**Background**
Farms and spraying contractors treat fields that are too wet, steep or small for a tractor. We need a folding multirotor drone that sprays liquid on field crops. It is sold through farm machinery dealers and has to earn its keep in daily work, so it sits in the middle of the price range.

**Goals**
- Carry 50 L of liquid, with a take-off mass of no more than 100 kg.
- Hover for 7 minutes with a full tank.
- Spray at any rate from 0.5 to 10 L/min.
- Fold to within 1.5 m long, 0.8 m wide and 0.9 m high, propellers included, to travel in a pick-up.
- One person folds and unfolds it without tools. It must not start with an arm unlocked.
- Battery change and refilling take moments in the field. A filling nozzle 75 mm across must enter the tank.
- A damaged arm is exchanged without cutting a lead or a hose.
- It flies its rows to within a few centimetres and holds its height over the crop.

**Constraints**
- 300 aircraft a year.
- It lives with crop chemicals, dust, rain and rough landings, and is hosed down after work. Liquid will be spilt while filling.
- Dealers already supply chargers for 18-cell lithium packs, 68.4 V nominal. The aircraft must run on such packs.
- The maker is a small drone assembler. Nobody there lays up composites, and at this volume a new tool has to serve as many places on the aircraft as it can.

## Design

**What 100 kg asks of the rotors and the frame**

At 100 kg, four rotors lift 245 N each. Control in gusts needs about twice that for short spells. For a rough landing I take 3 g on four feet, 100 × 9.81 × 3 = 2,943 N. The front feet stand 290 mm from the centre of mass and the rear ones 410 mm, so a front foot takes 862 N and a rear one 610 N. The other hard limit is energy. An 18-cell pack of 30 Ah holds 68.4 × 30 = 2.05 kWh, and 7 minutes must fit into it.

**Four large rotors**

Four rotors of 1,384 mm have 6.0 m² of disc. Ideal hover power is 980^1.5 / √(2 × 1.225 × 6.0) = 8.0 kW. With a rotor efficiency of 0.76 and 0.78 for motor and controller, that is 13.5 kW, so 7 minutes take 1.58 kWh, 77 % of the pack.

Four 1 m rotors would fold more easily, but have 3.1 m² and need about 18.7 kW. That is 2.2 kWh, more than the pack holds. Six rotors of 1,130 mm match the disc area and might survive a dead motor. They add two motors, controllers and hinges to an aircraft that is short of mass, and a third layer of folded arms. This aircraft falls if a motor stops; whether the buyer takes that, or wants six rotors, stays open. It must not fall onto people: the flight controller has to be set to hold it inside the field, below 10 m and 10 m/s, and to stop the other motors once it can't keep level. From there a fall carries it 10 × √(2 × 10 / 9.81) = 14 m. The manual keeps people out of the field and out of a strip of 30 m round it, which leaves room for wind, a slope and the delay.

The rotors stand 1,720 mm apart across and 1,529 mm lengthwise, which leaves 145 mm between neighbouring discs.

**Arms that pass each other**

Hinge pin to rotor is 818 mm. The rear arms swing forward and the front arms back, through 128°, until they lie along the body. Both tubes of a side then want the same line, so the front hinges stand 67 mm higher and the 50 mm tubes clear by 17 mm. Folded length is 2 × (818 − 250 + 87) = 1,310 mm.

Arms that fold downward would put the lift moment, 245 × 0.818 = 200 N·m, on their latches or stops. With an upright pin the pin takes it, and the latch holds mainly against motor torque: 32 N·m at peak over 62 mm is 516 N. An over-centre lever presses the arm against a polyurethane sleeve on a keeper pin. At 90 Shore A the sleeve would clamp with about 540 N, only 5 % more than that. At 95 Shore A it is about half as stiff again and should clamp with about 800 N, for a harder pull on the lever; both have to be measured. A sprung catch locks the lever, and a Hall switch in each fork reads a magnet in the shut lever. The motors arm only when all four read locked.

The tube is bought carbon, 50 mm with a 2 mm wall. At the socket's mouth it bears 245 × 0.70 / 3,480 mm³ = 49 MPa in hover, and about twice that in gusts. The socket is milled 6061, bonded and cross-pinned.

**Getting the moment round the corner**

The frame is two 30 × 60 mm side beams between two cross beams, all 6063 extrusions, sawn and drilled in jigs. A rear rotor lifts 485 mm behind its cross beam's middle, so it twists that beam with 119 N·m. Through the frame screws alone, 44 mm apart, this would be 2.7 kN on a 3 mm wall. Instead a 4 mm plate under each hinge fork runs on along the side beam. Its four M6 screws form a 44 mm square; even without the two spring pins beside them each carries about 0.96 kN, or 1.9 kN at double lift. Fork and plate are one design each, turned over to serve all four corners.

**Motor, controller and blades**

| Each rotor | Needed | Available |
|---|---|---|
| Torque in hover | about 14 N·m | 18 N·m |
| Torque at peak | about 31 N·m | 32 N·m |
| Current in hover | 49 A | 80 A |
| Current at peak | about 150 A | 180 A |

The torques needed are estimates, and the peak leaves only about 1 N·m in hand, so it has to be measured. The motor is a bought frameless kit, 130 × 25 mm, driving the propeller directly; a reducer would add a part that wears. Two 6003 bearings, 43 mm apart between middles, carry the shaft.

Hand-laid carbon blades would be lighter, but nobody here makes them. These are injection moulded in PA6-GF30. One shot 15 mm thick would sink, so a spar is moulded first and the skin over it. At 2,500 rpm a blade of 0.34 kg, centred 0.28 m out, pulls 0.34 × 0.28 × 262² = 6.5 kN. Beside its bore the eye has 23.8 × 16 = 381 mm², so 17 MPa before bending; the notch at the bore and fatigue have still to be reckoned in. One M8 bolt, held by hub and top plate, carries each blade, and lets it swing in for transport.

**Tank, battery and balance**

A plain box between the side beams, 282 × 345 mm, would hold 50 L in 514 mm of height, but has nothing to rest on the beams and no sloping back for pumps or draining. The tank therefore has a sump between the beams and shoulders that rest on them. It is rotationally moulded in HDPE, which suits this volume. Two necks of 86 mm take the filling nozzle from either side.

The battery stands behind the tank and the electronics sit in the nose. The battery slides down two guides onto a floating connector, and two sprung latches hold it.

**Spray from half a litre to ten**

An atomizer hangs under each rear pod and folds up under its arm. Fixed nozzles tie drop size to flow; a spinning disc has its own speed. Throwing liquid off an 84 mm disc takes a torque of flow × radius² × speed. With 0.17 N·m the motor holds 20,000 rpm to 2.8 L/min, but only about 11,000 at 5 L/min, so drops grow coarser at full rate.

Each side has a pump rated for 8 L/min at 2 bar. Below about 1.2 L/min a side the pump stands, the tank's head drives the liquid, and a pulsed valve at the disc sets the dose.

**Leads, hoses and closed bays**

Hover draws 13,500 / 68.4 = 197 A, and four motors at 8 kW draw 468 A. The pack and its connector each give 350 A; for peaks the pack gives 520 A for 10 s and the connector 600 A. All four motors at full torque and 2,500 rpm would ask for about 600 A, so the flight controller has to cap their common throttle at 500 A for 10 s, and at 350 A beyond. At 500 A all four together lift (500 / 197)^(2/3) = 1.86 times the weight at 100 kg; a single rotor keeps its full peak. That is 7 % short of twice, so what gusts ask of all four at once must be worked out. A heavy copper board in the tail feeds the arms. The arm leads have no fuses, since a blown one would drop the aircraft.

Leads run inside the tubes in loose coils that pay out on folding, and end in a sealed plug at the fork. A rear arm's hose parts at a union beside it.

Both boards lie in bays closed by folded 2 mm trays, edge seals and moulded ASA covers. The flight controller stands on four gel mounts with a steel plate: √(2,000 N/m / 0.22 kg) / 2π = 15 Hz, below the rotors' 30 Hz in hover. Satellite positioning serves row-keeping and a terrain radar the height; an obstacle radar looks ahead.

**Landing gear**

Each skid is one 25 × 2.5 mm tube in 6061, bent in a single plane and leaning out 16°. Two cross tubes in moulded tees tie the pair. The hanging discs stay about 190 mm off the ground.

The rear feet stand 120 mm further out than the front ones, for 0.18 kg. Without that, both front arms folded first and no battery would leave the centre of mass only about 14 to 21 mm inside the rear feet, and a touch would tip it. Now it lies about 130 mm inside them and 0.51 m up, so the aircraft tips only beyond 14°. On 10°, the steepest ground on which the manual allows folding, 40 mm are left.

In the rough landing a front foot bends the tube with at most 862 × 0.137 = 118 N·m, or 130 MPa. A rear leg turns its bracket with 610 × 0.121 = 74 N·m, about 2.2 kN on each of its two M6 screws.

**Assembly and service**

The frame is bolted up in a jig, then gets skids, tail tray and nose tray. Each arm is built on the bench, pinned in and plugged in. Atomizers, covers, tank, propellers and battery follow. To exchange an arm, part the plug, and the union on a rear arm, then draw the pin. The outlet's hollow screw comes out to clean its strainer. If it had to drain the tank too, crop chemicals would run over the hands, so a cock on the sump's underside empties the tank first, into a flat can. Its hose comes in the box and is pushed on before the cock is opened. Less than 0.1 L stays behind, lower than the screw's hole; the pumps and hoses can still drip, so gloves stay on.

**Check against the brief**

- 50 L: met by volume, about 52.7 L, or 51.1 L if the moulding comes out 1 % small.
- 100 kg: missed. The budget was 48.5 kg with battery; the pieces add up to about 53.7 kg, so a full tank means 103.7 kg. At 100 kg it carries about 46 L. Forks, sockets and cross beams weigh only about 5 kg together, so parts all over the aircraft must be lightened to save 3.7 kg, and their strength worked out again; if that falls short, would the buyer take 46 L?
- 7 minutes: 77 % of the charge at 100 kg and 81 % at 103.7 kg; to be tested.
- 0.5 to 10 L/min: the pumps cover the top, 2 × 8 L/min against 10; the pulsed low end is to be tested. The flow meter reads only from 0.5 L/min a side, so below 1 L/min it can't confirm the dose; that takes a meter reading from 0.25 L/min a side.
- Folded size: met, 1,310 × 722 × about 805 mm, blades swung in and levers shut. Left open, the levers just exceed 0.8 m.
- Folding without tools: met, one side at a time, on slopes of up to 10°; whether one person can close the levers depends on their pull, not yet measured. With both front arms folded first and no battery it still stands there, with 40 mm in hand.
- No start with an arm unlocked: provided for; to be tested.
- 75 mm nozzle: met, 86 mm.
- Quick battery change and refill: by hand, without tools; times to be tested.
- Arm exchange without cutting: met.
- Rough landings: at 3 g on four feet the skid's 130 MPa stays below the yield of 6061-T6, about 240 MPa. The brackets' threads and a landing on one foot aren't worked out yet.
- Rows and height, chemicals, dust, rain and hosing: to be tested. The tail seal may keep only 0.4 mm of its 1.4 mm squeeze at its weakest place; if it leaks there, it needs a thicker bulb.
- 68.4 V packs: met; the drives are rated for 18 cells, and the converter takes 90 V against 75.6 V from a full pack.
- No lay-up: met. Shared tools: two pod moulds and four for blades and spars serve all four rotors. Tool cost and the aircraft's price: not costed.

Two more risks stay open. Blade flutter is estimated at 3,100 rpm against 2,500 at most, and the frame's strength has not been proved for every load case. Before the first flight, damp blades must be spun well past 2,500 rpm in a guarded rig, by a stronger motor since their own has no torque left there, and a frame loaded in those cases.

The model that follows doesn't have the lighter parts yet. Its release waits for them, for the sums and tests still open, and for the buyer's answers: on the fall after a motor stops and, if the weight won't come down, on 46 L.

design.py (build123d, millimetres) builds the pieces and their assembly, and ends with product, the parts list, where each made piece names the folder of its shop programs. Its other words: bodies: what moves as one, the first standing still; joins: how the copies of a body hold; joints: a tree, each at 0 in the pose drawn; stops: copies that meet at the end of a range; springs: their two ends; cables: drawn only; order: each copy with the way it comes from, and how far; show: about six seconds of the product at work; set: formed after fitting; yearly: how many are made in a year; spec: the ratings, loads, sizes and flows of such a product; drives: what moves each axis; tools: tool points with their payload; balances: it walks, flies, swims or balances. Part 1 of 6:

FILE: design.py
"""Folding 50 L spraying quadcopter. The nose points to -y; arms are numbered front left, front right, rear right, rear left."""

import functools
import math

from build123d import *


def across(a, b):
    """The facet that runs along x through two points (y, z)."""
    return [(0, *a), (99, *a), (0, *b)]


def along(a, b):
    """The facet that runs along y through two points (x, z)."""
    return [(a[0], 0, a[1]), (a[0], 99, a[1]), (b[0], 0, b[1])]


# Skeleton
ARM_ANGLE, ARM_LENGTH, FOLD = 38, 818, 128  # from the x axis; hinge pin to rotor; swing until the arm lies along the body
PIN_X, PIN_Y = 224, 250
TUBE_OFFSET = 14  # the hinge pin stands this far off the tube, on the side that the arm folds to
REAR_Z, FRONT_Z = 480, 547  # tube axes: the folded arms lie one above the other
TUBE_D, TUBE_WALL, TUBE_START, TUBE_END = 50, 2, 26, 25  # the tube's ends, from the hinge pin and from the rotor
CORNERS = [(-1, -1), (1, -1), (1, 1), (-1, 1)]

# Centre frame
FRAME_HALF = 179
SIDE_W, SIDE_H, BEAM_WALL = 30, 60, 2
SIDE_X, SIDE_Z = FRAME_HALF - SIDE_W / 2, (REAR_Z + FRONT_Z) / 2
FRAME_TOP = SIDE_Z + SIDE_H / 2
CROSS_Y, CROSS_W, CROSS_INNER_WALL = 280, 56, 3
SIDE_HALF = CROSS_Y - CROSS_W / 2
PORT_Y, PORT_Z, SIDE_PORT, PORT_BOSS, PORT_THREAD, SIDE_THREAD = 20, 24, 22, 11, 25, 16  # M6 screw ports of the extrusions
DUCT_H, DUCT_WEB = 32, 1.5  # the side beam's closed cable duct; every fastener ends in the chords above and below it
CORNER_T, CORNER_SCREWS, CORNER_EDGE, CORNER_PIN = 4, (186, 230), 8, (6, 14)  # a plate under each fork takes the arm's moment into the side beam's face: y of its screws, and its spring pins
DOWEL_D, DOWEL_L, DOWEL_SEAT = 8, 16, (5.5, 7)  # two dowel sleeves round each fork's screws pass the corner plate; their seats in the fork and the beam
RIB_W, RIB_H = 12, 7  # tapped ribs in the cross beam's top and bottom
TRUNK_D, TRUNK_Z = 18, 38.5  # cable way from the cross beam into the side beam
LEAD_D, LEAD_X, LEAD_Z, HOSE_HOLE = 28, 98, 44, (152, -8.5, 20)  # the sealed cable ways from the bays into the cross beams, and the hoses' way (x, z, d)
COAX_HOLE, DRAIN_D = (-12, 8), 4  # y and d of the antenna leads' way into the cross beam; its drains
LOOM_Z, LOOM_SIZE, LOOM_DEPTH, LOOM_BITE, LOOM_OUT, LOOM_SCREWS = 9.5, (24, 14), 24, 14, 30, 18  # an arm's plug in its fork: z, section, socket's depth, and how far the plug goes in and stands out
ELBOW_D, ELBOW_PITCH, ELBOW_DEPTH, ELBOW_LEG, ELBOW_OUT, ELBOW_NUT = 12, 1, 24, 20, 22, (15, 8)  # the hose's union under a rear arm's plug
TRAY_SCREWS = [(-130, 8), (130, 8), (-66, 8), (66, 8), (-66, 47), (66, 47)]  # x and z on the cross beam; the inner four also hold the deck's ribs
TIE_Y, TIE_D = 91, 16  # the cross member between tank and battery
CLIP_Y, CLIP_W, CLIP_WALL, CLIP_TAPER, CLIP_BASE, CLIP_MOUTH, CLIP_ACCESS = 158, 34, 7, 2, 7.5, 38, 8.5
GUIDE_Y, GUIDE_W, GUIDE_DEPTH, GUIDE_WALL, GUIDE_LEAD = 168, 30, 20, 2.5, 5
LOCK_Y, LOCK_SIZE, LOCK_SCREWS, BOLT_SIZE, BOLT_BITE, BOLT_THROW = 154, (30, 40, 16), 14.5, (14, 8), 6, 8  # the battery's latches on the side beams
HOLD_Y, HOLD_DROP, HOLD_W, HOLD_SCREWS, HOLD_FLOAT = 0, 22, 50, 15, (3, 2)  # a bracket under each side beam holds the tank; its slots give so much each way in x and in z
GROMMET_WALL, GROMMET_RIM, CABLE_SEAL_RIM = 0.8, 1.2, 2
RIVET_HOLE, RIVET_HEAD, RIVET_L, CLINCH_HOLE = 6, 7, (4.2, 8.7), 5.4  # M4 rivet nuts in the beams and clinch nuts in the sheets

# Arm hinge: s runs along the arm from the pin, t toward the latch
FORK_HALF, FORK_GAP, FORK_FLANGE, FORK_END = 39, 30.05, 8, 76
FORK_SIDES, FORK_POCKET = (-16, 44), 3.5
FORK_WINDOW = (46, 36)
HINGE_PIN_D, HINGE_HEAD_D, HINGE_RECESS = 12, 18, 3
BUSH_D, BUSH_L, BUSH_FLANGE, BUSH_WALL = 14, 9, 20, 1
SOCKET_D, SOCKET_START, SOCKET_ROUND, SOCKET_END, SOCKET_CORNER = 58, 18, 92, 118, 15
EAR_R, EAR_T, ROLL_PIN_D, ROLL_PIN_L, SOCKET_PIN_S = 13, 10, 5, 55, 103
SOCKET_POCKETS, SOCKET_POCKET = (57, 4, 15), (12, 20, 1.5)  # between the ribs on its top and bottom: middle, count and pitch; size
KEEPER, KEEPER_D = (62, 51.5), 10
BUFFER_D, BUFFER_L, BUFFER_GIVE = 18, 17, 0.5  # the latch's spring: a sleeve on the keeper, squeezed 0.5 by the socket; and the degrees that it lets the arm give at dead centre
LATCH, LATCH_PIN_D, LUG_R, LUG_HALF, HORN_R = (68, 73.5), 6, 6.5, 9, 11.5
LEVER_LEAN, LEVER_OPEN, PAST_CENTRE = -15, 75, 9
LEVER_L, LEVER_HALF, LEVER_TIP_HALF, LEVER_WEB, LEVER_SLOT, NOSE_R = 114, 20, 7, 8.2, 70, 5
LEVER_PLAY, LEVER_WINDOW = 0.2, 52  # on each side of the lug; where the window over the trigger starts
CATCH, CATCH_PIN_D, CATCH_PIN_L, CATCH_R, CATCH_OPEN = (32, 2.5), 4, 36, 4.5, 19  # the safety catch's pivot, in the lever's frame
NOTCH_ANGLE, NOTCH_R, NOTCH_W, HOOK_DEPTH = -38, 27.5, 5.4, 3.5  # its notch in the lug, from the lever's pin
CATCH_SPRING, SPRING_X, SPRING_Y, SPRING_SEAT = (5, 0.5, 15), 42.5, (-1.5, 9.7), 1.5  # outside, wire, free length; where it stands in the lever
PIN_GRIP = 0.03  # dowels' seats are reamed this much under size
SENSOR_AT, SENSOR_SIZE, SENSOR_SCREWS, SENSOR_HOLE, MAGNET = (72, 60), (27, 8, 8), (41, 49), (17, -6, 6), (4, 3)  # the lock sensor on the fork lies over the shut lever's magnet; y, z and d of its lead's way

# Motor and pod: x runs outward from the rotor's axis, z up from the tube's
MOUNT_X, MOUNT_WALL, TABLE_Z, TABLE_HALF, TABLE_T, TABLE_EDGE = (-120, 32), 2.5, 30, 40, 4.5, (28, 12)
LUG_Z, LUG_Y, SLIT_Y, CLAMP_X, CLAMP_Z = -36, (-5, 14), (5, 8), (-108, -76), -30.5
MOUNT_PIN_X, ESC_LEAD_X, ESC_LEAD_D, ESC_LEAD_PANEL, ESC_WELL = -58, -96, 20, 9.5, (25, 9)  # the controller's leads are potted into its well
MOTOR_SCREW, ESC_SCREWS = (24, 33), [(-112, -33), (-112, 33), (-80, -33), (-80, 33)]
MOTOR_D, BAND_Z, BAND_T, CAP_TOP = 142, (48, 89), 2.5, 97
STATOR_D, STATOR_BORE, STATOR_Z, SLOTS, POLES, AIR_GAP = 130, 96, (54, 79), 36, 42, 0.6
SHAFT_D, BEARING_D, BEARING_W, BEARING_LAND, BEARING_TOP = 17, 35, 10, 22.8, 83  # 6003
BASE_FLOOR, BASE_WALL, BASE_BOSS, PILOT_D, PILOT_H = 10, 3, 44, 22, 4
BEARING_SEAT, BEARING_SHOULDER = BEARING_D - 0.03, 31  # P7: still tight at 90 deg C; the bearing has C4 clearance for it
INTAKES, INTAKE_D, INTAKE_Z = 12, 12, 46.5  # cooling air enters the base's skirt, under the bell
CAP_WEB, CAP_SPIGOT, CAP_BOSS, CAP_VENTS, CAP_RIBS = 3, 4, 48, 18, 6
ESC_X, ESC_HALF, ESC_TOP = (-128, -58), 47, 61
CHEEK_L, CHEEK_T, CHEEK_PROUD, CHEEK_RISE = 54, 6, 1.5, 4  # the finned plates on the controller's sides
POD_WALL, POD_SEAM, POD_BOTTOM, POD_NECK, POD_THROAT, POD_COLLAR = 2.4, 0.1, -39, -127, 73, 6
POD_SCREWS, POD_SCREW_Z, POD_HOLE_X, POD_HOLE_D = (-36, -96), 22, 47, 20
LOUVRE_X, LOUVRE_Z, LOUVRE_SIZE = (-22, 22), (-33, -26.5, -20), (34, 4)  # the motor's air inlets in the pod's underside
# z, reach outward, half width of the chin, half width at the motor, half width at the neck
POD_ROWS = [(POD_BOTTOM, 72, 14, 46, 24), (-14, 82, 24, 74, 41), (27, 87, 26, 79, 44)]

# Propeller
PIVOT_R, BLADE_Z, ROOT_T, ROOT_R, ROOT_NECK = 48, 120, 16, 18, 24
BLADE_FOLD, BLADE_PARKED = 100, (85, 99)  # against the hub; the outer and the inner blade beside the tank
SLEEVE_D, WASHER_D, WASHER_T = 12, 32, 1
BLADE_SPRING, BLADE_GAP = (12.2, 25, 0.7, 1.6), 1.2  # DIN 2093 C, and its room under the plate
HUB_R, HUB_BLOCK, HUB_SCREW, HUB_SEAT, HUB_HOLE, PLATE_T, PLATE_R = 17, 27, (13.5, 10), 107, 12, 4, 19
BOLT_WASHER = (8.4, 24, 2)
HUB_PAD, HUB_TOP = BLADE_Z - ROOT_T / 2 - WASHER_T, BLADE_Z + ROOT_T / 2 + WASHER_T + BLADE_GAP
BLADE_RISE, BLADE_CAMBER, ROOT_FADE = 3, 0.04, 4  # the root thins by its fade on each side, and so runs out into the aerofoil
# radius, leading edge, trailing edge, pitch angle, thickness
BLADE_ROWS = [(66, 16, -16, 0, 15), (84, 21, -22, 5, 15), (104, 25, -29, 13, 14), (130, 30, -40, 18, 12.5), (165, 33, -51, 21, 11.5), (210, 34, -51, 19, 10.5),
              (290, 34, -45, 14.5, 9.2), (390, 33, -37, 12, 7.6), (490, 31, -29, 10, 6), (590, 28, -22, 8.5, 4.6), (650, 22, -20, 7.5, 3.5), (692, 12, -18, 7, 2.3)]
# The blade is moulded in two shots, spar and skin, since one so thick would sink. The spar in the inner rows: leading edge, trailing edge, thickness, thickness at its edges
SPAR_ROWS = [(16, -16, 5.4, 5.4), (18, -15.5, 5.4, 3.2), (22, -21, 5.4, 2), (26, -27, 5.4, 1.6), (28, -32, 5.4, 1.6), (28, -30, 5.2, 1.4), (27, -22, 4.2, 1.2), (25, -11, 2.8, 1.2), (20, 2, 1.6, 1.2)]
SPAR_BEVEL, SPAR_GATE = 0.1, 0.5  # the draft of its edges; the flat behind the pivot where its gate is cut off

# Atomizer: z up from its pivot
PIVOT_Z, STALK_HEAD, STALK_WALL, STALK_FLAT = -72, 18, 2.5, 15.5
STALK_D, STALK_NECK, BULGE_D, BULGE_Z, WAIST_D = (34.5, 37.5), -112, 57, (-133, -145, -156), 47
SPRAY_FLOOR, SPRAY_BORE, SPRAY_SCREW_R, FEED_R = (-186, -200), 41, 13, 14
SPRAY_MOTOR_D, SPRAY_MOTOR_L, SPRAY_SHAFT_D, SPRAY_FLAT = 36, 46, 8, 3
DISC_D, DISC_Z, VANES = 88, -216, 12
DISH_R, DISH_REACH, DISH_SCREWS, DISH_WALL, DISH_EAR, EAR_PLAY = 55, 16, (-36, 22), 4, 4, 0.7
DISH_TAPER, EAR_HALF, EAR_TIP, EAR_DROP, EAR_CORNER = 9, 24, (-8, 21), 17, 8
VALVE_X, VALVE_THREAD, VALVE_PITCH, STALK_FOLD = 37, 10, 1, 88
CHANNEL_X, CHANNEL_Z, CHANNEL_GAP, RAIL_X, RAIL_T = 25, (-36, -95), 12.4, 26.5, 3  # the hose lies between two rails, which run on into the bulge to leave the mould
PIVOT_SHAFT_D, PIVOT_BARREL_D, PIVOT_HEAD_D, KNURL, PIVOT_FLAG, PIVOT_PIN = 8, 12, 14, 0.09, (32, 2), (4, 32)  # the torque hinge's seats, its flag and its cross pin

# Landing gear: the skid's corners (y, z) in its leaning plane
SKID_D, SKID_WALL, SKID_BEND, SKID_X, SKID_Z, SKID_LEAN, SKID_Y = 25, 2.5, 50, 286, 20, 16, -9
SKID_HALF = [(427, 141), (384, SKID_Z), (212, SKID_Z), (128, 116)]
SKID_REACH = 120  # the rear feet stand so much further out, so that it doesn't tip when both front arms are folded first
LEG_KNEE_Z, LEG_SOCKET, LEG_WALL, LEG_SCREWS, LEG_FLANGE = 380, (6, 38), 4.5, (-27, -45), 7
LEG_BOLT = 20
FOOT_D, FOOT_L, FOOT_Y, FOOT_GRIP = 40, 86, 290, 0.5
RUNG_D, RUNG_WALL, RUNG_Z, TEE_L, TEE_BRANCH, TEE_WALL, TEE_GAP = 20, 1.5, 62, 52, 40, 3, 0.6

# Tank: its facets on the +x side, each through three corners or two points of a side or end view
TANK_WALL, TANK_EDGE, SUMP_EDGE, NECK_Y = 3, 13, 26, -66
TANK_FRONT, TANK_REAR, TANK_HALF, SUMP_REAR, SUMP_HALF, SUMP_BOTTOM = -245, 100, 200, 81, 141, 142
SLOPE_FOOT, SLOPE_HEAD = (-30, SUMP_BOTTOM), (SUMP_REAR, 305)  # the sloping back, which carries the pumps
KEEL_FOOT, KEEL_HEAD, DRAIN_UP = (-50, SUMP_BOTTOM), (-201, 199), 26  # the sloping underside, and how far up it the drain cock stands
TANK_SHOULDER = [across((TANK_FRONT, 0), (TANK_FRONT, 99)), across((TANK_REAR, 0), (TANK_REAR, 99)), across((0, FRAME_TOP), (99, FRAME_TOP)), along((TANK_HALF, 0), (TANK_HALF, 99)),
                 along((98, 724), (190, 718)), along((180, 719), (TANK_HALF, 698)), across((-180, 724), (TANK_FRONT, 658)), across((32, 724), (TANK_REAR, 664)),
                 [(160, -194, 712), (TANK_HALF, -156, 702), (197, TANK_FRONT, 622)], [(165, 44, 713), (TANK_HALF, 14, 698), (192, TANK_REAR, 636)]]
TANK_CROWN = [across((0, 740), (99, 740)), across((0, 600), (99, 600)), along((74, 740), (100, 722)), along((125, 0), (125, 99)), across((-160, 740), (TANK_FRONT, 668)), across((44, 740), (TANK_REAR, 690)),
              across((TANK_FRONT + 1, 0), (TANK_FRONT + 1, 99)), across((TANK_REAR - 1, 0), (TANK_REAR - 1, 99)), [(70, TANK_FRONT, 668), (94, TANK_FRONT, 652), (76, -160, 740)], [(70, TANK_REAR, 690), (100, TANK_REAR, 664), (76, 44, 740)]]
TANK_SUMP = [across((0, SUMP_BOTTOM), (99, SUMP_BOTTOM)), across((0, 620), (99, 620)), across(KEEL_FOOT, KEEL_HEAD), across((-201, 199), (TANK_FRONT + 2, 270)), across(SLOPE_FOOT, SLOPE_HEAD),
             across((TANK_FRONT + 2, 0), (TANK_FRONT + 2, 99)), across((SUMP_REAR, 0), (SUMP_REAR, 99)), along((SUMP_HALF, 0), (SUMP_HALF, 99)), along((SUMP_HALF, 290), (96, SUMP_BOTTOM)),
             [(SUMP_HALF, -215, 285), (114, -50, 176), (100, -201, 199)]]
SIDE_PANEL = [(-150, 314), (-82, 314), (40, 430), (40, 536), (-205, 536), (-205, 400)]  # raised on each flank, (y, z)
PANEL_RISE, TANK_COLLAR = 4, 1  # the panels clear the side beams by 4 and their inserts by 3, since the moulding strays by 1 %
GROOVE_HALF, GROOVE_BEND, GROOVE_FALL = 36, (40, 729), 42  # along the crown, and from that (y, z) down its rear slope
HINGE_RELIEF = [along((FRAME_HALF - 4, 0), (FRAME_HALF - 4, 99)), across((-190, 0), (-190, 99)), across((0, FRONT_Z + FORK_HALF + 5), (99, FRONT_Z + FORK_HALF + 5))]
NECK_X, NECK_Z, NECK_LEAN, NECK_D, NECK_L, NECK_MOUTH, NECK_LIP, COLLAR_D = 145, 781, 11, 108, 27, 86, 6, 116
NECK_FLARE, NECK_FLANKS = -48, [along((TANK_HALF - 3, 690), (TANK_HALF + 1, 750)), across((0, 670), (99, 670))]  # where the neck blends into the top, and what bounds the blend
CAP_WALL, CAP_SKIRT, CAP_PLAY, KNOB_D, KNOB_H, VENT_D = 3, 25, 0.6, 32, 11, 6
GASKET_D, GASKET_T, GASKET_SQUEEZE = NECK_D + 2.4, 6, 2
BAYONET_HALF, BAYONET_OUT, BAYONET_Z, BAYONET_RAMP, CAP_TURN = 14, 2.6, (-20, -13), 10, 32  # two lugs on each neck, which show in the cap's windows
HOSE_D, NIPPLE_D, NIPPLE_BORE, HOSE_NUT = 12, 9, 7, (15, 8)
# On the slope: x, the way up it and the way off it
PUMP_UP, PUMP_OFF, PUMP_X, PUMP_OUTLET = 32, 33, (48, 92, 116), (104, 72, 50)
OUTLET_D, LEVEL_UP, LEVEL_D, METER_UP, METER_EARS, PUMP_INSERTS = 20, 68, 12, 130, 34, ((54, 76), (80, 76))
INSERT_D, INSERT_L, INSERT_END = 11, 13, 2.5  # blind M6 inserts, set hot into moulded pockets
BUSH_RIM, BUSH_DEPTH, BUSH_LIP, FITTING_SEAL, FITTING_SQUEEZE = 3, 9, 3, 2, 0.4  # the fittings' threaded bushes, spin-welded onto the skin

# Nose cover: its top at each station (y, ridge half width, ridge z, step half width, shoulder z), and its plan
COVER_WALL, NOSE_BOTTOM, NOSE_REAR, NOSE_DRAFT = 2.5, 455, -249, 1.5
NOSE_ROWS = [(-230, 68, 670, 91, 654), (-305, 62, 653, 86, 634), (-380, 56, 623, 81, 602), (-450, 51, 581, 76, 559), (-520, 45, 528, 70, 504)]
NOSE_PLAN = [(47, -501), (76, -483), (170, -437), (192, -412)]
NOSE_SHOULDER, NOSE_CHAMFER = 166, 28
HATCH = ((31, -296), (40, NOSE_REAR), 2)
SCOOPS = [(-385, -470, 136), (-300, -230, 134)]  # wedges in the shoulders: y of the point, y of the wide end, x
DECK_Z, TRAY_T, TRAY_BEND, TRAY_OFF, DECK_TABS = 459, 2, 2.5, 3, (-338, -388)  # the trays stand off the cross beams, to leave room for their seals
DECK_PLAN, NOSE_BULKHEAD = [(45, -495), (73, -477.5), (166, -432, 8), (186, -409.5, 8)], [(182.5, 598.5, 8), (163.5, 621.5, 8), (83.5, 624.5, 8), (59.5, 643.5, 8)]  # (x, y) and (x, z)
SEAL_GRIP, SEAL_LIP, SEAL_BULB, SEAL_SQUEEZE, BAY_VENT_D = 4.5, 2, 5, 1.4, 12  # an edge seal runs right round each tray and its bulkhead, and the cover squeezes its bulb
TAB_UP, TAB_W, TAB_FOOT, TAB_RIVETS, POP_RIVET_D, POP_RIVET_HOLE = 20, 16, (-34, -11), (-28, -17), 3.2, 3.4  # the covers' brackets reach over that seal
# Units on the deck: centre, size
MODULES = {"Flight controller": ((0, -368), (73, 46, 18)), "Power module": ((-112, -362), (62, 44, 18)), "RTK receiver": ((112, -362), (68, 46, 18)), "Radio receiver": ((-106, -414), (60, 34, 16))}
DAMPED = "Flight controller"
HUB_BOARD_AT, HUB_BOARD, BOARD_HOLE, BOARD_CORNER, BOARD_T, STANDOFF = (0, -437), (100, 60), 5, 3, 1.6, 8
TERRAIN_SCREWS, DECK_HOLE, SOCKET_UP = 49, (86, -446, 14), 9
WEB_X, WEB_FOOT, WEB_KNEE, WEB_TIP, WEB_SCREWS = 54, 14, (-384, 24), (-470, 13), (-336, -408, -458)  # two ribs brace the deck: their x, their flanges' width, and y and height along their top
DAMPER_D, DAMPER_H, DAMPER_STUD, DAMPER_AT, INERTIA_PLATE, CONTROLLER_SCREWS = 10, 10, 4, (39, 17), (90, 46, 4), (28, 15)  # under the flight controller
LINK_AT, LINK_D, LINK_L, LINK_STUD = (122, -328), 11, 52, 6  # the radio's two antennas, under the deck
CAMERA_Y, CAMERA_DEPTH, CAMERA_HALF, CAMERA_Z, CAMERA_SIZE, RADAR_Z, MAST_SCREWS = -474, 32, 29, 358, (98, 30), (390, 449), 14

# Tail housing
TAIL_BOTTOM, TAIL_HALF, TAIL_REAR, TAIL_EDGE, HORN_X, HORN_TOP, HORN_TAPER = 445, 189, 380, 3, 141, 614, 3
HORN_SCREW_Y = 296  # a screw in each horn's flank, in a bracket on the cross beam, holds the housing down on its seals
ANTENNA_AT, ANTENNA_D, ANTENNA_H = (163, 264), 36, 33
SOCKET_Y, SOCKET_SIZE, SOCKET_SCREWS = 270, (92, 34), 56  # battery connector
FLOOR_Z, FLOOR_SCREWS, FLOOR_VENT = 448, (-126, 126), (158, 330)
FLOOR_PLAN, TAIL_BULKHEAD = [(183, 331.5, 5), (144, 373.5, 5), (73, 373.5), (69, 371)], [(180.5, 584, 4), (93.5, 584, 5), (82.5, 572, 5)]  # (x, y) and (x, z)
BATTERY_LEAD_Z, BATTERY_LEAD_X, BATTERY_SLOT = 557.5, {"minus": 29, "data": 39}, (15, 74)  # where the socket's leads pass the bulkhead
POWER_BOARD_AT, POWER_BOARD, TERMINAL_Y = (0, 343), (220, 52), 13
TERMINAL_X, TERMINAL_H, TERMINAL_PINS = (8.5, 27, 47), (11, 7, 7), (6, 4, 4)  # on each side, for the battery, a front arm and a rear arm: place, height, and pins a side
PRESS_HOLE, PRESS_PITCH = 1.475, 2.54  # the plated hole for a solid pin that is 1.6 across its corners
POWER_LEADS, BOARD_POSTS = (9.5, 6, 6), (-37, 0, 37)  # the terminals' leads; x of the posts between the terminals
PILLAR, PILLAR_STUD, LEAD_CLAMP, LEAD_PINCH, JAW_SCREW_Z, JAW_POCKET = 20, 6, (110, 8, 14), 0.5, 9, 3.5  # the clamp over the terminals: length, jaw and height; it squeezes each lead so much
BATTERY_VOLTS, AVIONICS_VOLTS = 68.4, 12
BATTERY_HALF, BATTERY_Y, BATTERY_Z = 137, (102, 234), (320, 620)

UP = (Align.CENTER, Align.CENTER, Align.MIN)
DOWN = (Align.CENTER, Align.CENTER, Align.MAX)
X, Y, Z = Vector(1, 0, 0), Vector(0, 1, 0), Vector(0, 0, 1)


def sin(degrees):
    return math.sin(math.radians(degrees))


def cos(degrees):
    return math.cos(math.radians(degrees))


def tan(degrees):
    return math.tan(math.radians(degrees))


def turned(point, degrees):
    """A point of the plane, turned about the origin."""
    return point[0] * cos(degrees) - point[1] * sin(degrees), point[0] * sin(degrees) + point[1] * cos(degrees)


def four(x, y):
    return [(x, y), (-x, y), (-x, -y), (x, -y)]


def outline(corners, plane=Plane.XY):
    """A face through corners (u, v) or (u, v, radius)."""
    with BuildSketch() as sketch:
        with BuildLine():
            Polyline([c[:2] for c in corners], close=True)
        make_face()
        for u, v, *radius in corners:
            if radius and radius[0]:
                fillet(sketch.vertices().sort_by_distance((u, v, 0))[0], radius[0])
    face = sketch.sketch.face()
    return plane * (face if face.normal_at().Z > 0 else -face)


def belt(circles, plane=Plane.XY):
    """The face inside a taut belt that runs anticlockwise round circles (u, v, radius); a negative radius is a hollow, 0 a corner."""
    runs, edges = [], []
    for (u, v, r), (p, q, s) in zip(circles, circles[1:] + circles[:1]):
        out = math.degrees(math.atan2(q - v, p - u) - math.acos((r - s) / math.hypot(p - u, q - v)))
        runs.append((Vector(u + r * cos(out), v + r * sin(out)), Vector(p + s * cos(out), q + s * sin(out))))
    for (a, b), (c, _) in zip(runs, runs[1:] + runs[:1]):
        edges += [Edge.make_line(a, b)] + ([Edge.make_tangent_arc(b, b - a, c)] if (c - b).length > 1e-6 else [])
    return plane * Face(Wire(edges))


def mirrored(half):
    """An outline from its corners on the +u side."""
    return half + [(-c[0], *c[1:]) for c in half[::-1] if c[0]]


def lathed(corners, mode=Mode.ADD):
    """Revolves corners (r, z) about z."""
    revolve(outline(corners, Plane.XZ), Axis.Z, mode=mode)


def block(xs, ys, zs, mode=Mode.ADD):
    with Locations((min(xs), min(ys), min(zs))):
        Box(abs(xs[1] - xs[0]), abs(ys[1] - ys[0]), abs(zs[1] - zs[0]), align=Align.MIN, mode=mode)


def rod(at, way, d, length, mode=Mode.ADD):
    with Locations(Plane(at, z_dir=way)):
        Cylinder(d / 2, length, align=UP, mode=mode)


def drill(at, way, d, depth):
    rod(at, way, d, depth, Mode.SUBTRACT)


def drilled(moulding, holes):
    """The moulding with its holes (mouth, way in, size, depth)."""
    with BuildPart() as piece:
        add(moulding)
        for hole in holes:
            drill(*hole)
    return piece.part


def taper(at, way, d, far_d, length, mode=Mode.ADD):
    with Locations(Plane(at, z_dir=way)):
        Cone(d / 2, far_d / 2, length, align=UP, mode=mode)


def tap(at, way, d, depth, core_depth):
    """A metric coarse thread, and the tap drill's hole beyond it."""
    drill(at, way, d, depth)
    drill(at, way, TAP_DRILL[d], core_depth)


def rivet_seat(at, way):
    drill(at, way, RIVET_HOLE, BEAM_WALL + 1)
    taper(at, way, RIVET_HEAD, RIVET_HOLE, (RIVET_HEAD - RIVET_HOLE) / 2, Mode.SUBTRACT)


TAP_DRILL, PITCH = {3: 2.5, 4: 3.3, 5: 4.2, 6: 5, 8: 6.8}, {3: 0.5, 4: 0.7, 5: 0.8, 6: 1, 8: 1.25}


def faceted(facets, inside, radius, inset=0, both_sides=True):
    """The convex body round the point inside, bounded by facets and their mirror images, its edges rounded; inset gives the room in its wall."""
    planes = []
    for corners in facets:
        for side in (1, -1)[:1 + both_sides]:
            a, b, c = (Vector(side * x, y, z) for x, y, z in corners)
            normal = (b - a).cross(c - a).normalized()
            if side > 0 or abs(normal.X) > 1e-6:
                planes.append(Plane(a, z_dir=normal if normal.dot(a - Vector(inside)) > 0 else -normal))
    with BuildPart() as body:
        with Locations(inside):
            Box(1500, 1500, 1500)
        for plane in planes:
            split(bisect_by=plane.offset(-max(radius, inset)), keep=Keep.BOTTOM)
        if radius > inset:
            offset(amount=radius - inset, kind=Kind.ARC)
    return body.part


def flange_plane(a, b, angle):
    """The outer face of a flange that is bent up from the edge a to b of a sheet on z = 0: x along the edge, y up from the end of the bend."""
    a, way = Vector(a), (Vector(b) - Vector(a)).normalized()
    normal = way.cross(Z) * sin(angle) - Z * cos(angle)
    return Plane(a + (Z + normal) * (TRAY_BEND + TRAY_T), x_dir=way, z_dir=normal)


def flange_corners(a, b, shape):
    """shape is a flange's straight height, or its corners from b round to a."""
    length = math.dist(a, b)
    return [(0, 0), (length, 0), *(shape if isinstance(shape, list) else [(length, shape, 5), (0, shape, 5)])]


def opening(x, y, d, length=0, angle=0):
    """The face of a round hole, or of a slot whose centres lie length apart."""
    with BuildSketch() as sketch:
        with Locations((x, y)):
            if length:
                SlotCenterToCenter(length, d, rotation=angle)
            else:
                Circle(d / 2)
    return sketch.sketch.face()


def folded(corners, holes, flanges):
    """A sheet on z = 0 with openings, and flanges (from, to, angle, shape, openings) on its anticlockwise edges."""
    with BuildPart() as sheet:
        extrude(outline(corners), TRAY_T)
        for hole in holes:
            extrude(opening(*hole), TRAY_T, mode=Mode.SUBTRACT)
        for a, b, angle, shape, flange_holes in flanges:
            face = flange_plane(a, b, angle)
            edge = Face(Wire.make_polygon([(*a, 0), (*b, 0), (*b, TRAY_T), (*a, TRAY_T)]))
            revolve(edge, Axis((*a, TRAY_BEND + TRAY_T), -face.x_dir), angle)
            extrude(outline(flange_corners(a, b, shape), face), -TRAY_T)
            for hole in flange_holes:
                extrude(face * opening(*hole), -TRAY_T, mode=Mode.SUBTRACT)
    return sheet.part


# ---- Tank

NECKS = [Location((side * NECK_X, NECK_Y, NECK_Z), (0, side * NECK_LEAN, 0)) for side in (-1, 1)]
SLOPE = Plane((0, *SLOPE_FOOT), x_dir=X, z_dir=(0, SLOPE_HEAD[1] - SLOPE_FOOT[1], SLOPE_FOOT[0] - SLOPE_HEAD[0]))  # its y runs down the slope
KEEL = Plane((0, *KEEL_FOOT), x_dir=X, z_dir=(0, KEEL_FOOT[1] - KEEL_HEAD[1], KEEL_HEAD[0] - KEEL_FOOT[0]))  # its y runs up the underside


def on_slope(x, up, off=0):
    return SLOPE.from_local_coords((x, -up, off))


INSERTS = [on_slope(side * x, up) for side in (-1, 1) for x, up in PUMP_INSERTS] + [on_slope(0, METER_UP + side * METER_EARS) for side in (-1, 1)]
FLANK_NUTS = [Vector(side * (SUMP_HALF + PANEL_RISE), HOLD_Y, FRAME_TOP - SIDE_H - HOLD_DROP) for side in (-1, 1)]
FITTINGS = [(on_slope(0, PUMP_UP), SLOPE.z_dir, OUTLET_D), (on_slope(0, LEVEL_UP), SLOPE.z_dir, LEVEL_D), (KEEL.from_local_coords((0, DRAIN_UP, 0)), KEEL.z_dir, OUTLET_D)]  # mouth, way out, thread
TANK_POCKETS = [*((at, -SLOPE.z_dir) for at in INSERTS), *((at, X * -math.copysign(1, at.X)) for at in FLANK_NUTS)]  # mouth, way in
TANK_HOLES = [(at + out, -out, d + 2 * BUSH_RIM, TANK_WALL + 3) for at, out, d in FITTINGS]


def seam(body, first, second):
    """The body's edges along which the skins of two solids cross."""
    return [edge for edge in body.edges() if all(solid.shell().distance_to(edge @ 0.5) < 0.001 for solid in (first, second))]


def tank_pin(inset):
    """The room of an insert, or with inset the boss that grows over it, thicker at its foot."""
    r, depth = INSERT_D / 2, INSERT_L + 1
    with BuildPart() as pin:
        lathed([(0, -1), (r + 2.5 * inset + 1, -1), (r + inset, 1.5 * inset), (r + inset, depth + inset, INSERT_END + inset), (0, depth + inset)])
    return pin.part


@functools.cache
def tank_body(inset=0):
    """The closed moulding's outside, or with inset its inside. The wall closes over each insert, and so stays unpierced."""
    shoulder, sump = faceted(TANK_SHOULDER, (0, NECK_Y, 640), TANK_EDGE, inset), faceted(TANK_SUMP, (0, NECK_Y, 400), SUMP_EDGE, inset)
    relief = faceted(HINGE_RELIEF, (220, -240, 560), 8, -inset, both_sides=False)  # for the front hinges
    flanks = faceted(NECK_FLANKS, (0, NECK_Y, 720), TANK_EDGE, inset)
    top, spout, collar, flare = -inset, NECK_D / 2 - inset, COLLAR_D / 2 - inset, NECK_FLARE - inset * tan(22.5)
    stem = revolve(outline([(0, top), (spout, top, NECK_LIP - inset), (spout, -NECK_L - inset / 3, 6 + inset), (collar, -NECK_L - 6 - inset / 3, 8 - inset), (collar, flare, 10 + inset),
                            (collar + 34, flare - 34), (0, flare - 34)], Plane.XZ), Axis.Z, mode=Mode.PRIVATE)
    low, high = BAYONET_Z[0] + inset / 8, BAYONET_Z[1] - inset / 5
    lugs = revolve(outline([(spout - 1, low), (spout, low), (spout + BAYONET_OUT - inset / 3, low + inset * 0.9), (spout + BAYONET_OUT - inset / 3, low + 1 + inset * 0.6), (spout, high), (spout - 1, high)], Plane.XZ),
                   Axis.Z, mode=Mode.PRIVATE) & Box(2 * (BAYONET_HALF - inset), 200, 200, mode=Mode.PRIVATE)
    with BuildPart() as body:
        add([shoulder, sump])
        fillet(seam(body.part, shoulder, sump), 1 + inset)
        for cut in (relief, relief.mirror(Plane.YZ)):
            add(cut, mode=Mode.SUBTRACT)
            fillet(seam(body.part, shoulder, cut), 6 - inset)
        add(faceted(TANK_CROWN, (0, NECK_Y, 700), TANK_EDGE, inset))
        for side in (-1, 1):
            with BuildSketch(Plane.YZ.offset(side * (SUMP_HALF + PANEL_RISE - 10 - inset))):
                add(outline([(*corner, 18) for corner in SIDE_PANEL]))
                if inset:
                    offset(amount=-inset / 2)
            extrude(amount=side * 10, taper=40)
        half = GROOVE_HALF + inset / 2
        for fall in (0, GROOVE_FALL):
            section = Plane((0, *GROOVE_BEND), x_dir=X, z_dir=(0, -cos(fall), sin(fall)))
            extrude(outline(mirrored([(half - 6, -inset, 4 + inset), (half + 8, 20 - inset)]), section), 300, both=True, mode=Mode.SUBTRACT)
        for neck in NECKS:
            add([neck * stem & flanks, *(neck * lug for lug in lugs.solids())])
        for at, way in TANK_POCKETS:
            add(Plane(at, z_dir=way) * tank_pin(inset), mode=Mode.SUBTRACT)
    return body.part


def make_tank():
    with BuildPart() as tank:
        add(tank_body())
        add(tank_body(TANK_WALL), mode=Mode.SUBTRACT)
        for neck in NECKS:
            drill(neck.position + Plane(neck).z_dir, -Plane(neck).z_dir, NECK_MOUTH, 10)
        for hole in TANK_HOLES:
            drill(*hole)
    return tank.part


CAP_R, CAP_LID = NECK_D / 2 + CAP_PLAY + CAP_WALL, GASKET_T - GASKET_SQUEEZE + CAP_WALL


def cap_body(inset=0):
    top, r, knob = CAP_LID - inset, CAP_R - inset, KNOB_D / 2 - inset
    with BuildPart() as body:
        lathed([(0, top + KNOB_H), (knob - 0.5, top + KNOB_H, 4 - inset), (knob, top + 4), (40 - inset / 4, top + 4), (47 - inset / 4, top), (r - 0.1, top, 0 if inset else 3), (r + 0.2, -CAP_SKIRT - inset), (0, -CAP_SKIRT - inset)])
    return body.part


def cap_entries(wall=0):
    """The ways by which the lugs rise to the windows, or with wall the bulges round them."""
    r, depth = NECK_D / 2 + BAYONET_OUT + CAP_PLAY + wall, BAYONET_Z[1] + 1 + CAP_SKIRT + wall
    with BuildPart() as entries:
        with Locations(*(Rot(0, 0, angle - CAP_TURN) for angle in (0, 180))):
            add(Solid.make_box(2 * (BAYONET_HALF + wall) + 0.8, r, depth, Plane((-BAYONET_HALF - 0.75 - wall, 0, -CAP_SKIRT))))
        taper((0, 0, -CAP_SKIRT), Z, 2 * r, 2 * r - 0.4, depth, Mode.INTERSECT)
    return entries.part


def cap_window(side):
    """Its sill starts as a ramp, which draws the cap down onto its gasket."""
    start, end, (sill, top) = BAYONET_HALF + 3, -BAYONET_HALF - 0.05, BAYONET_Z
    corners = [(end, sill), (start - BAYONET_RAMP, sill), (start, sill - GASKET_SQUEEZE), (start, top + 1), (end, top + 1)]
    with BuildPart() as window:
        extrude(outline([(side * x, z) for x, z in corners], Plane.XZ.offset(-side * 45)), 75, dir=Y * side)
    return window.part


def make_tank_cap():
    """z = 0 is the neck's lip."""
    with BuildPart() as cap:
        add([cap_body(), cap_entries(2)])
        for k in range(4):  # finger fins
            with BuildSketch(Plane.XY.offset(CAP_LID - 1)):
                with Locations(Rot(0, 0, 45 + 90 * k) * Pos(CAP_R - 14, 0)):
                    SlotOverall(22, 3.6)
            extrude(amount=11, taper=2)
        with BuildSketch(Plane.XY.offset(-CAP_SKIRT)):  # grip ribs
            with PolarLocations(CAP_R, 8, 22.5):
                Rectangle(3, 5)
        extrude(amount=CAP_SKIRT - 2, taper=1)
        add([cap_body(CAP_WALL), cap_entries(), cap_window(1), cap_window(-1)], mode=Mode.SUBTRACT)
        drill((0, 0, 0), Z, VENT_D, 30)
    return cap.part


# ---- Nose cover and tail housing

def nose_top(drop):
    """All that lies under the nose's top surface, lowered by drop."""
    sections = []
    for k, (y, ridge, ridge_z, step, shoulder_z) in enumerate(NOSE_ROWS):
        before, after = NOSE_ROWS[max(k - 1, 0)], NOSE_ROWS[min(k + 1, len(NOSE_ROWS) - 1)]
        dz = drop * math.hypot(1, (after[2] - before[2]) / (after[0] - before[0]))
        half = [(ridge - drop / 3, ridge_z - dz), (step - drop / 3, shoulder_z - dz), (NOSE_SHOULDER - drop / 2.4, shoulder_z - 3 - dz), (NOSE_SHOULDER + 2 * 23 - drop / 2.4, shoulder_z - 3 - 2 * NOSE_CHAMFER - dz), (215, 400)]
        sections.append(Wire.make_polygon([(x, y, z) for x, z in half] + [(-x, y, z) for x, z in half[::-1]]))
    return Solid.make_loft(sections)


@functools.cache
def nose_body(inset=0, rear=NOSE_REAR + 10):
    (hatch_x, hatch_y), (hatch_rear_x, _), hatch_depth = HATCH
    with BuildPart() as body:
        half = [(x, y, 14 if x > 100 else 0) for x, y in NOSE_PLAN] + [(NOSE_PLAN[-1][0], rear + 20)]
        with BuildSketch(Plane.XY.offset(NOSE_BOTTOM)):
            add(outline(mirrored(half)))
            if inset:
                offset(amount=-inset, kind=Kind.INTERSECTION)
        extrude(amount=230, taper=NOSE_DRAFT)
        add(nose_top(inset), mode=Mode.INTERSECT)
        block((-250, 250), (rear, 0), (400, 700), Mode.SUBTRACT)
        hatch = outline([(hatch_x + inset, hatch_y - inset, 5 + inset), (hatch_rear_x + 3 + inset, rear + 5), (-hatch_rear_x - 3 - inset, rear + 5), (-hatch_x - inset, hatch_y - inset, 5 + inset)], Plane.XY.offset(620))
        add(Solid.extrude(hatch, Z * 80).cut(nose_top(inset + hatch_depth)), mode=Mode.SUBTRACT)
        for point_y, wide_y, x in SCOOPS * (not inset):
            for side in (-1, 1):
                wedge = outline([(side * x, point_y), (side * (x + 8), wide_y), (side * (x - 8), wide_y)], Plane.XY.offset(500))
                add(Solid.extrude(wedge, Z * 200).cut(nose_top(1)), mode=Mode.SUBTRACT)
    return body.part


def nose_side(z):
    """The x of the cover's inner side face at that height."""
    return NOSE_PLAN[-1][0] - COVER_WALL - (z - NOSE_BOTTOM) * tan(NOSE_DRAFT)


COVER_NOTCH = CROSS_Y + CROSS_W / 2 + 1  # the covers' flanks end so far from the middle, just clear of the forks
NOSE_NOTCH = (-COVER_NOTCH, FRONT_Z + FORK_HALF + 2)  # the front hinges pass behind and below this (y, z)
NOSE_HOLES = [(Vector(side * nose_side(z), y, z) + way * COVER_WALL, way) for z in [DECK_Z + TRAY_T + TAB_UP] for side in (-1, 1) for way in [Vector(side * cos(NOSE_DRAFT), 0, sin(NOSE_DRAFT))] for y in DECK_TABS]


def nose_cuts():
    """The open back and the notches over the hinges."""
    with BuildPart() as cuts:
        extrude(outline([(NOSE_NOTCH[0] - 1.8, 400), (0, 400), (0, 700), (NOSE_REAR - 2, 700), (NOSE_REAR, NOSE_NOTCH[1]), (*NOSE_NOTCH, 3)], Plane.YZ), 250, both=True)
    return cuts.part


def nose_moulding():
    with BuildPart() as cover:
        add(nose_body())
        add(nose_body(COVER_WALL), mode=Mode.SUBTRACT)
        add(nose_cuts(), mode=Mode.SUBTRACT)
    return cover.part


def cover_holes(screws):
    return [(point + way, -way, 4.6, 5) for point, way in screws]


def make_nose_cover():
    return drilled(nose_moulding(), cover_holes(NOSE_HOLES))


TAIL_SIDE = along((TAIL_HALF, TAIL_BOTTOM), (TAIL_HALF - HORN_TAPER, HORN_TOP))
TAIL_BACK = across((TAIL_REAR, TAIL_BOTTOM), (TAIL_REAR - 2, 530))
TAIL_OPEN = across((0, TAIL_BOTTOM - 20), (99, TAIL_BOTTOM - 20))
TAIL_HORN = [TAIL_SIDE, TAIL_BACK, TAIL_OPEN, across((0, HORN_TOP), (99, HORN_TOP)), across((176, TAIL_BOTTOM), (179, 566)), across((179, 566), (207, HORN_TOP)),
             across((292, HORN_TOP), (TAIL_REAR - 2, 530)), [(TAIL_HALF, 334, TAIL_BOTTOM), (146, TAIL_REAR, TAIL_BOTTOM), (TAIL_HALF - HORN_TAPER, 330, HORN_TOP)]]
TAIL_RAMP = [TAIL_OPEN, across((TAIL_REAR - 0.5, TAIL_BOTTOM), (TAIL_REAR - 2.5, 530)), along((160, TAIL_BOTTOM), (156, HORN_TOP)), [(TAIL_HALF - 2, 334, TAIL_BOTTOM), (144, TAIL_REAR, TAIL_BOTTOM), (TAIL_HALF - 5, 330, HORN_TOP)], across((239, 549), (297, 609)), across((297, 608), (TAIL_REAR - 2.5, 529)),
             across((237, TAIL_BOTTOM), (239, 549)), [(70, 290, 583), (91, 297, 609), (104, 239, 549)], [(91, 297, 609), (97, 376, 534), (72, 297, 588)]]
TAIL_MIDDLE = [TAIL_OPEN, along((130, TAIL_BOTTOM), (128, HORN_TOP)), across((236, TAIL_BOTTOM), (238, 548)), across((238, 548), (304, 588)), across((304, 588), (TAIL_REAR - 5, 524)), across((TAIL_REAR - 3, TAIL_BOTTOM), (TAIL_REAR - 5, 524))]


@functools.cache
def tail_body(inset=0, back=0):
    """The ramps and the horns step up from the middle; back moves the flanks of those steps outward."""
    with BuildPart() as body:
        add(faceted(TAIL_MIDDLE, (0, 300, 500), TAIL_EDGE, inset))
        for facets, inside, foot, head in ((TAIL_RAMP, (120, 300, 500), 66, 70), (TAIL_HORN, (165, 280, 500), HORN_X - 3, HORN_X)):
            one = faceted([*facets, along((foot + back, TAIL_BOTTOM), (head + back, HORN_TOP))], inside, TAIL_EDGE, inset, both_sides=False)
            add([one, one.mirror(Plane.YZ)])
    return body.part


TAIL_LEAN = math.degrees(math.atan2(2, 530 - TAIL_BOTTOM))
BACK_HOLES = [(Vector(x, TAIL_REAR - 0.5 - COVER_WALL - (z - TAIL_BOTTOM) * tan(TAIL_LEAN), z) + way * COVER_WALL, way)
              for z in [FLOOR_Z + TRAY_T + TAB_UP] for way in [Vector(0, cos(TAIL_LEAN), sin(TAIL_LEAN))] for x in FLOOR_SCREWS]
HORN_LEAN = math.degrees(math.atan2(HORN_TAPER, HORN_TOP - TAIL_BOTTOM))

HORN_HOLES = [(Vector(side * (TAIL_HALF - COVER_WALL - (z - TAIL_BOTTOM) * tan(HORN_LEAN)), HORN_SCREW_Y, z) + way * COVER_WALL, way)
              for z in [FRAME_TOP + TAB_UP] for side in (-1, 1) for way in [Vector(side * cos(HORN_LEAN), 0, sin(HORN_LEAN))]]
TAIL_HOLES = BACK_HOLES + HORN_HOLES


def tail_cuts():
    """The notch over the frame and the hinges, the connector's window and the antennas' holes."""
    with BuildPart() as cuts:
        extrude(outline([(100, 400), (COVER_NOTCH + 1.4, 400), (COVER_NOTCH, FRAME_TOP, 3), (100, FRAME_TOP)], Plane.YZ), 250, both=True)
        with BuildSketch(Plane.XY.offset(FRAME_TOP - 1)):
            with Locations((0, SOCKET_Y)):
                RectangleRounded(SOCKET_SIZE[0] + 3, SOCKET_SIZE[1] + 3, 7)
        extrude(amount=45, taper=1)
        for side in (-1, 1):
            rod((side * ANTENNA_AT[0], ANTENNA_AT[1], HORN_TOP - 5), Z, 10.5, 6)
    return cuts.part


def tail_moulding():
    with BuildPart() as housing:
        add(tail_body())
        add(tail_body(COVER_WALL), mode=Mode.SUBTRACT)
        block((-250, 250), (100, 400), (400, TAIL_BOTTOM), Mode.SUBTRACT)
        add(tail_cuts(), mode=Mode.SUBTRACT)
    return housing.part


def make_tail_housing():
    return drilled(tail_moulding(), cover_holes(TAIL_HOLES))


TRAY_FACE, BEND_OUT = CROSS_Y + CROSS_W / 2 + TRAY_OFF, TRAY_BEND + TRAY_T


def tab_plane(point, way):
    """The sheet of the bracket behind a cover's screw: x runs to the wall, y up from what it is riveted to."""
    out = Vector(way.X, way.Y).normalized()
    return Plane(point - way * COVER_WALL - (Z - out * tan(NOSE_DRAFT)) * TAB_UP - out.cross(Z) * (BEND_OUT + WEB_FOOT / 2), x_dir=out, z_dir=out.cross(Z))


def tab_rivets(screws):
    return [tab_plane(*screw).from_local_coords((x, 0, BEND_OUT + WEB_FOOT / 2)) for screw in screws for x in TAB_RIVETS]


# ---- Pod

def pod_section(z, reach, chin, half, neck, inset):
    """The pod's outline at one height; its ends lean for the draft."""
    reach, half, neck, end = reach - inset, half - inset, neck - inset, POD_NECK + inset
    corners = [(reach, 0), (reach - 3, chin), turned((half + 2, 0), 42), (0, half), turned((half, 0), 126), (-78, neck + 5), (-98, neck), (end, neck), (end - 1, 0)]
    edges = []
    for side in (1, -1):
        p = [Vector(x, side * y, z) for x, y in corners]
        edges += [Edge.make_line(p[0], p[1]), Edge.make_line(p[1], p[2]), Edge.make_three_point_arc(*p[2:5]),
                  Edge.make_spline(p[4:7], [Vector(-sin(126), side * cos(126), 0), -X]), Edge.make_line(p[6], p[7]), Edge.make_line(p[7], p[8])]
    return Wire(edges)


@functools.cache
def pod_body(inset=0):
    """The pod's outside, or with inset its room, which opens at the motor's throat."""
    rim = (BAND_Z[0] - 1, POD_THROAT + 5, 22, POD_THROAT + 2.5, 38)
    rows = [(POD_BOTTOM + inset - 0.5, *POD_ROWS[0][1:]), *POD_ROWS[1:], (rim[0] - inset, *rim[1:])]
    with BuildPart() as body:
        add(Solid.make_loft([pod_section(*row, inset) for row in rows], ruled=True))
        for side in (1, -1):
            split(bisect_by=Plane((0, 0, POD_BOTTOM + inset), z_dir=(0, -side * sin(1), cos(1))))
        if not inset:
            rod((POD_NECK + 1, 0, 0), -X, TUBE_D + 1 + 2 * POD_WALL, POD_COLLAR + 1)
    return body.part


def pod_openings():
    """What the mould's two halves shut off: for the motor and its air, the controller, the tube, the hose and the screws under the pod."""
    with BuildPart() as openings:
        rod((0, 0, 40), Z, 2 * POD_THROAT, 20)
        extrude(outline([(POD_NECK - 10, TABLE_Z - 0.5), (ESC_X[1] + 0.5, TABLE_Z - 0.5), (ESC_X[1] + 0.5, 60), (POD_NECK - 10, 60)], Plane.XZ), 70, both=True)
        rod((POD_NECK - 10, 0, 0), X, TUBE_D + 1, 16)
        block((POD_NECK - 10, POD_NECK + 6), (-10, 10), (20, 40))
        for x, d in [(POD_HOLE_X, POD_HOLE_D), *((x, 15) for x in DISH_SCREWS)]:
            rod((x, 0, POD_BOTTOM - 5), Z, d, 10)
        with BuildSketch(Plane.XZ.offset(-30)):
            with Locations([(x, z) for x in LOUVRE_X for z in LOUVRE_Z]):
                SlotOverall(*LOUVRE_SIZE)
        extrude(amount=-50, taper=0.6)
    return openings.part


def pod_wells():
    """The screw wells, and the hollows that the cavity's pins leave in them."""
    with BuildPart() as wells:
        for x in POD_SCREWS:
            taper((x, TABLE_HALF, POD_SCREW_Z), Y, 12, 13.4, 40)
        add(pod_body(POD_WALL / 2), mode=Mode.INTERSECT)
    with BuildPart() as hollows:
        for x in POD_SCREWS:
            taper((x, TABLE_HALF + 2.2, POD_SCREW_Z), Y, 8, 9.4, 40)
            rod((x, TABLE_HALF, POD_SCREW_Z), Y, 4.5, 3)
    return wells.part, hollows.part


@functools.cache
def make_pod_left():
    wells, hollows = pod_wells()
    with BuildPart() as pod:
        add(pod_body())
        add(pod_body(POD_WALL), mode=Mode.SUBTRACT)
        add(wells)
        add([pod_openings(), hollows], mode=Mode.SUBTRACT)
        block((-200, 200), (-100, POD_SEAM), (-60, 60), Mode.SUBTRACT)
    return pod.part


def make_pod_right():
    with BuildPart() as pod:
        add(make_pod_left().mirror(Plane.XZ))
    return pod.part


# ---- Propeller

def blade_middle(row, y):
    """The point of a section's middle line at that y."""
    radius, lead, trail, pitch, _ = row
    u, rise = (lead - y) / (lead - trail), BLADE_RISE * min((radius - BLADE_ROWS[0][0]) / (BLADE_ROWS[3][0] - BLADE_ROWS[0][0]), 1)
    return Vector(radius - PIVOT_R, y, rise + y * tan(pitch) + (BLADE_CAMBER * (lead - trail) * (4 * u * (1 - u) - 0.6) if radius > 120 else 0))


def blade_curves(row):
    """Points over and under the section, from the leading edge back."""
    _, lead, trail, _, thickness = row
    halves = [(lead - u * (lead - trail), (thickness - 0.9) * 1.3 * math.sqrt(u) * (1 - u) + 0.45 * math.sqrt(u)) for k in range(9) for u in [(1 - cos(22.5 * k)) / 2]]
    return [[blade_middle(row, y) + Z * side * half for y, half in halves] for side in (1, -1)]


def spar_curves(row, spar):
    lead, trail, thickness, edge = spar
    halves = [(lead, 0), (lead - SPAR_BEVEL, edge / 2), (0.8 * lead + 0.2 * trail, thickness / 2), (0.4 * lead + 0.6 * trail, thickness / 2), (trail + SPAR_BEVEL, edge / 2), (trail, 0)]
    return [[blade_middle(row, y) + Z * side * half for y, half in halves] for side in (1, -1)]


def blade_edge(points, way):
    return Edge.make_spline(points, [Z * way * (points[1] - points[0]).length * 0.8, (points[-1] - points[-2]) * 0.1], parameters=list(range(len(points))), scale=False)


def blade_section(row):
    over, under = blade_curves(row)
    return Wire([blade_edge(over, 1), Edge.make_line(over[-1], under[-1]), blade_edge(under, -1)])


def root_bore():
    with BuildPart() as bore:
        rod((0, 0, -ROOT_T / 2), Z, SLEEVE_D + 0.2, ROOT_T)
    return bore.part


@functools.cache
def blade_body():
    """Solid from root to tip, for stiffness in torsion. The origin is the middle of its pivot."""
    with BuildPart() as blade:
        with BuildSketch():
            with Locations((ROOT_NECK / 2, 0)):
                SlotCenterToCenter(ROOT_NECK, 2 * ROOT_R)
        extrude(amount=ROOT_T / 2, taper=1)
        end = ROOT_NECK + ROOT_R
        extrude(outline([(ROOT_NECK - 2, ROOT_T / 2), (end, ROOT_T / 2 - ROOT_FADE), (end, ROOT_T / 2)], Plane.XZ), ROOT_R, both=True, mode=Mode.SUBTRACT)
        mirror(about=Plane.XY)
        add(Solid.make_loft([blade_section(row) for row in BLADE_ROWS]))
        add(root_bore(), mode=Mode.SUBTRACT)
    return blade.part


@functools.cache
def make_spar_ccw():
    r, _, thickness, _ = SPAR_ROWS[0]
    sections = [Wire.make_polygon(over + under[-2:0:-1]) for over, under in map(spar_curves, BLADE_ROWS, SPAR_ROWS)]
    with BuildPart() as spar:
        revolve(outline([(0, -thickness / 2), (r - SPAR_BEVEL, -thickness / 2), (r, 0), (r - SPAR_BEVEL, thickness / 2), (0, thickness / 2)], Plane.YZ), Axis.Z, 180)
        extrude(Face(sections[0]), BLADE_ROWS[0][0] - PIVOT_R, dir=-X)
        add(Solid.make_loft(sections, ruled=True))
        split(bisect_by=Plane.YZ.offset(SPAR_GATE - r))
        add(root_bore(), mode=Mode.SUBTRACT)
    return spar.part


def make_spar_cw():
    with BuildPart() as spar:
        add(make_spar_ccw().mirror(Plane.XZ))
    return spar.part


@functools.cache
def make_blade_ccw():
    with BuildPart() as blade:
        add(blade_body())
        add(make_spar_ccw(), mode=Mode.SUBTRACT)
    return blade.part


def make_blade_cw():
    with BuildPart() as blade:
        add(make_blade_ccw().mirror(Plane.XZ))
    return blade.part


def make_hub():
    with BuildPart() as hub:
        with BuildSketch(Plane.XY.offset(CAP_TOP)):
            SlotCenterToCenter(2 * PIVOT_R, 2 * HUB_R)
        extrude(amount=HUB_PAD - CAP_TOP)
        with BuildSketch(Plane.XY.offset(HUB_PAD)):
            RectangleRounded(2 * HUB_BLOCK, 2 * HUB_R, 2)
        extrude(amount=HUB_TOP - HUB_PAD)
        drill((0, 0, CAP_TOP), Z, PILOT_D + 0.05, PILOT_H + 0.3)
        drill((0, 0, CAP_TOP), Z, HUB_HOLE, 40)
        for x, y in four(*HUB_SCREW):
            drill((x, y, CAP_TOP), Z, 6.6, 40)
            drill((x, y, HUB_SEAT), Z, 10.5, 30)
        for x in (-PIVOT_R, PIVOT_R):
            drill((x, 0, CAP_TOP), Z, 8, 20)
    return hub.part


def make_hub_plate():
    with BuildPart() as plate:
        with BuildSketch():
            SlotCenterToCenter(2 * PIVOT_R, 2 * PLATE_R)
            Circle(HUB_HOLE / 2, mode=Mode.SUBTRACT)
            with Locations(*four(*HUB_SCREW)):
                Circle(4, mode=Mode.SUBTRACT)
            with Locations((-PIVOT_R, 0), (PIVOT_R, 0)):
                Circle(4.2, mode=Mode.SUBTRACT)
            with Locations((-29, 0), (29, 0)):
                SlotOverall(17, 7, rotation=90, mode=Mode.SUBTRACT)
        extrude(amount=PLATE_T)
    return plate.part


BLADE_SLEEVE = [(4.15, 0), (SLEEVE_D / 2 - 0.3, 0), (SLEEVE_D / 2, 0.3), (SLEEVE_D / 2, HUB_TOP - HUB_PAD - 0.3), (SLEEVE_D / 2 - 0.3, HUB_TOP - HUB_PAD), (4.15, HUB_TOP - HUB_PAD)]


def make_blade_sleeve():
    with BuildPart() as sleeve:
        lathed(BLADE_SLEEVE)
    return sleeve.part


# ---- Motor

def make_motor_mount_section():
    edge_y, edge_t = TABLE_EDGE
    with BuildSketch() as section:
        Circle(TUBE_D / 2 + MOUNT_WALL)
        add(outline(mirrored([(14, 20), (17, TABLE_Z - TABLE_T, 1), (edge_y, TABLE_Z - TABLE_T, 2), (edge_y, TABLE_Z - edge_t, 0.5), (TABLE_HALF, TABLE_Z - edge_t, 0.5), (TABLE_HALF, TABLE_Z, 0.5)])))
        add(outline([(LUG_Y[0], LUG_Z, 0.5), (LUG_Y[1], LUG_Z, 0.5), (LUG_Y[1], -20), (LUG_Y[0], -20)]))
        Circle(TUBE_D / 2 + 0.02, mode=Mode.SUBTRACT)
    return section.sketch.face()


# The mount's holes: mouth, way in, size, depth
MOUNT_HOLES = [((0, 0, TABLE_Z), -Z, 25, 10), ((ESC_LEAD_X, 0, TABLE_Z), -Z, ESC_LEAD_D, 10), ((MOUNT_PIN_X, 28, 0), -Y, ROLL_PIN_D, 56),
               *(((x, y, TABLE_Z), -Z, 5.5, 13) for x, y in four(*MOTOR_SCREW)), *(((x, y, TABLE_Z), -Z, 4.5, 13) for x, y in ESC_SCREWS),
               *(((x, LUG_Y[1], CLAMP_Z), -Y, 5.5, 7) for x in CLAMP_X)]
MOUNT_TAPS = [*(((x, LUG_Y[0], CLAMP_Z), Y, 5, 10) for x in CLAMP_X), *(((x, 0, LUG_Z), Z, 4, 11.5) for x in DISH_SCREWS),
              *(((x, side * TABLE_HALF, POD_SCREW_Z), Y * -side, 4, 12) for x in POD_SCREWS for side in (-1, 1))]
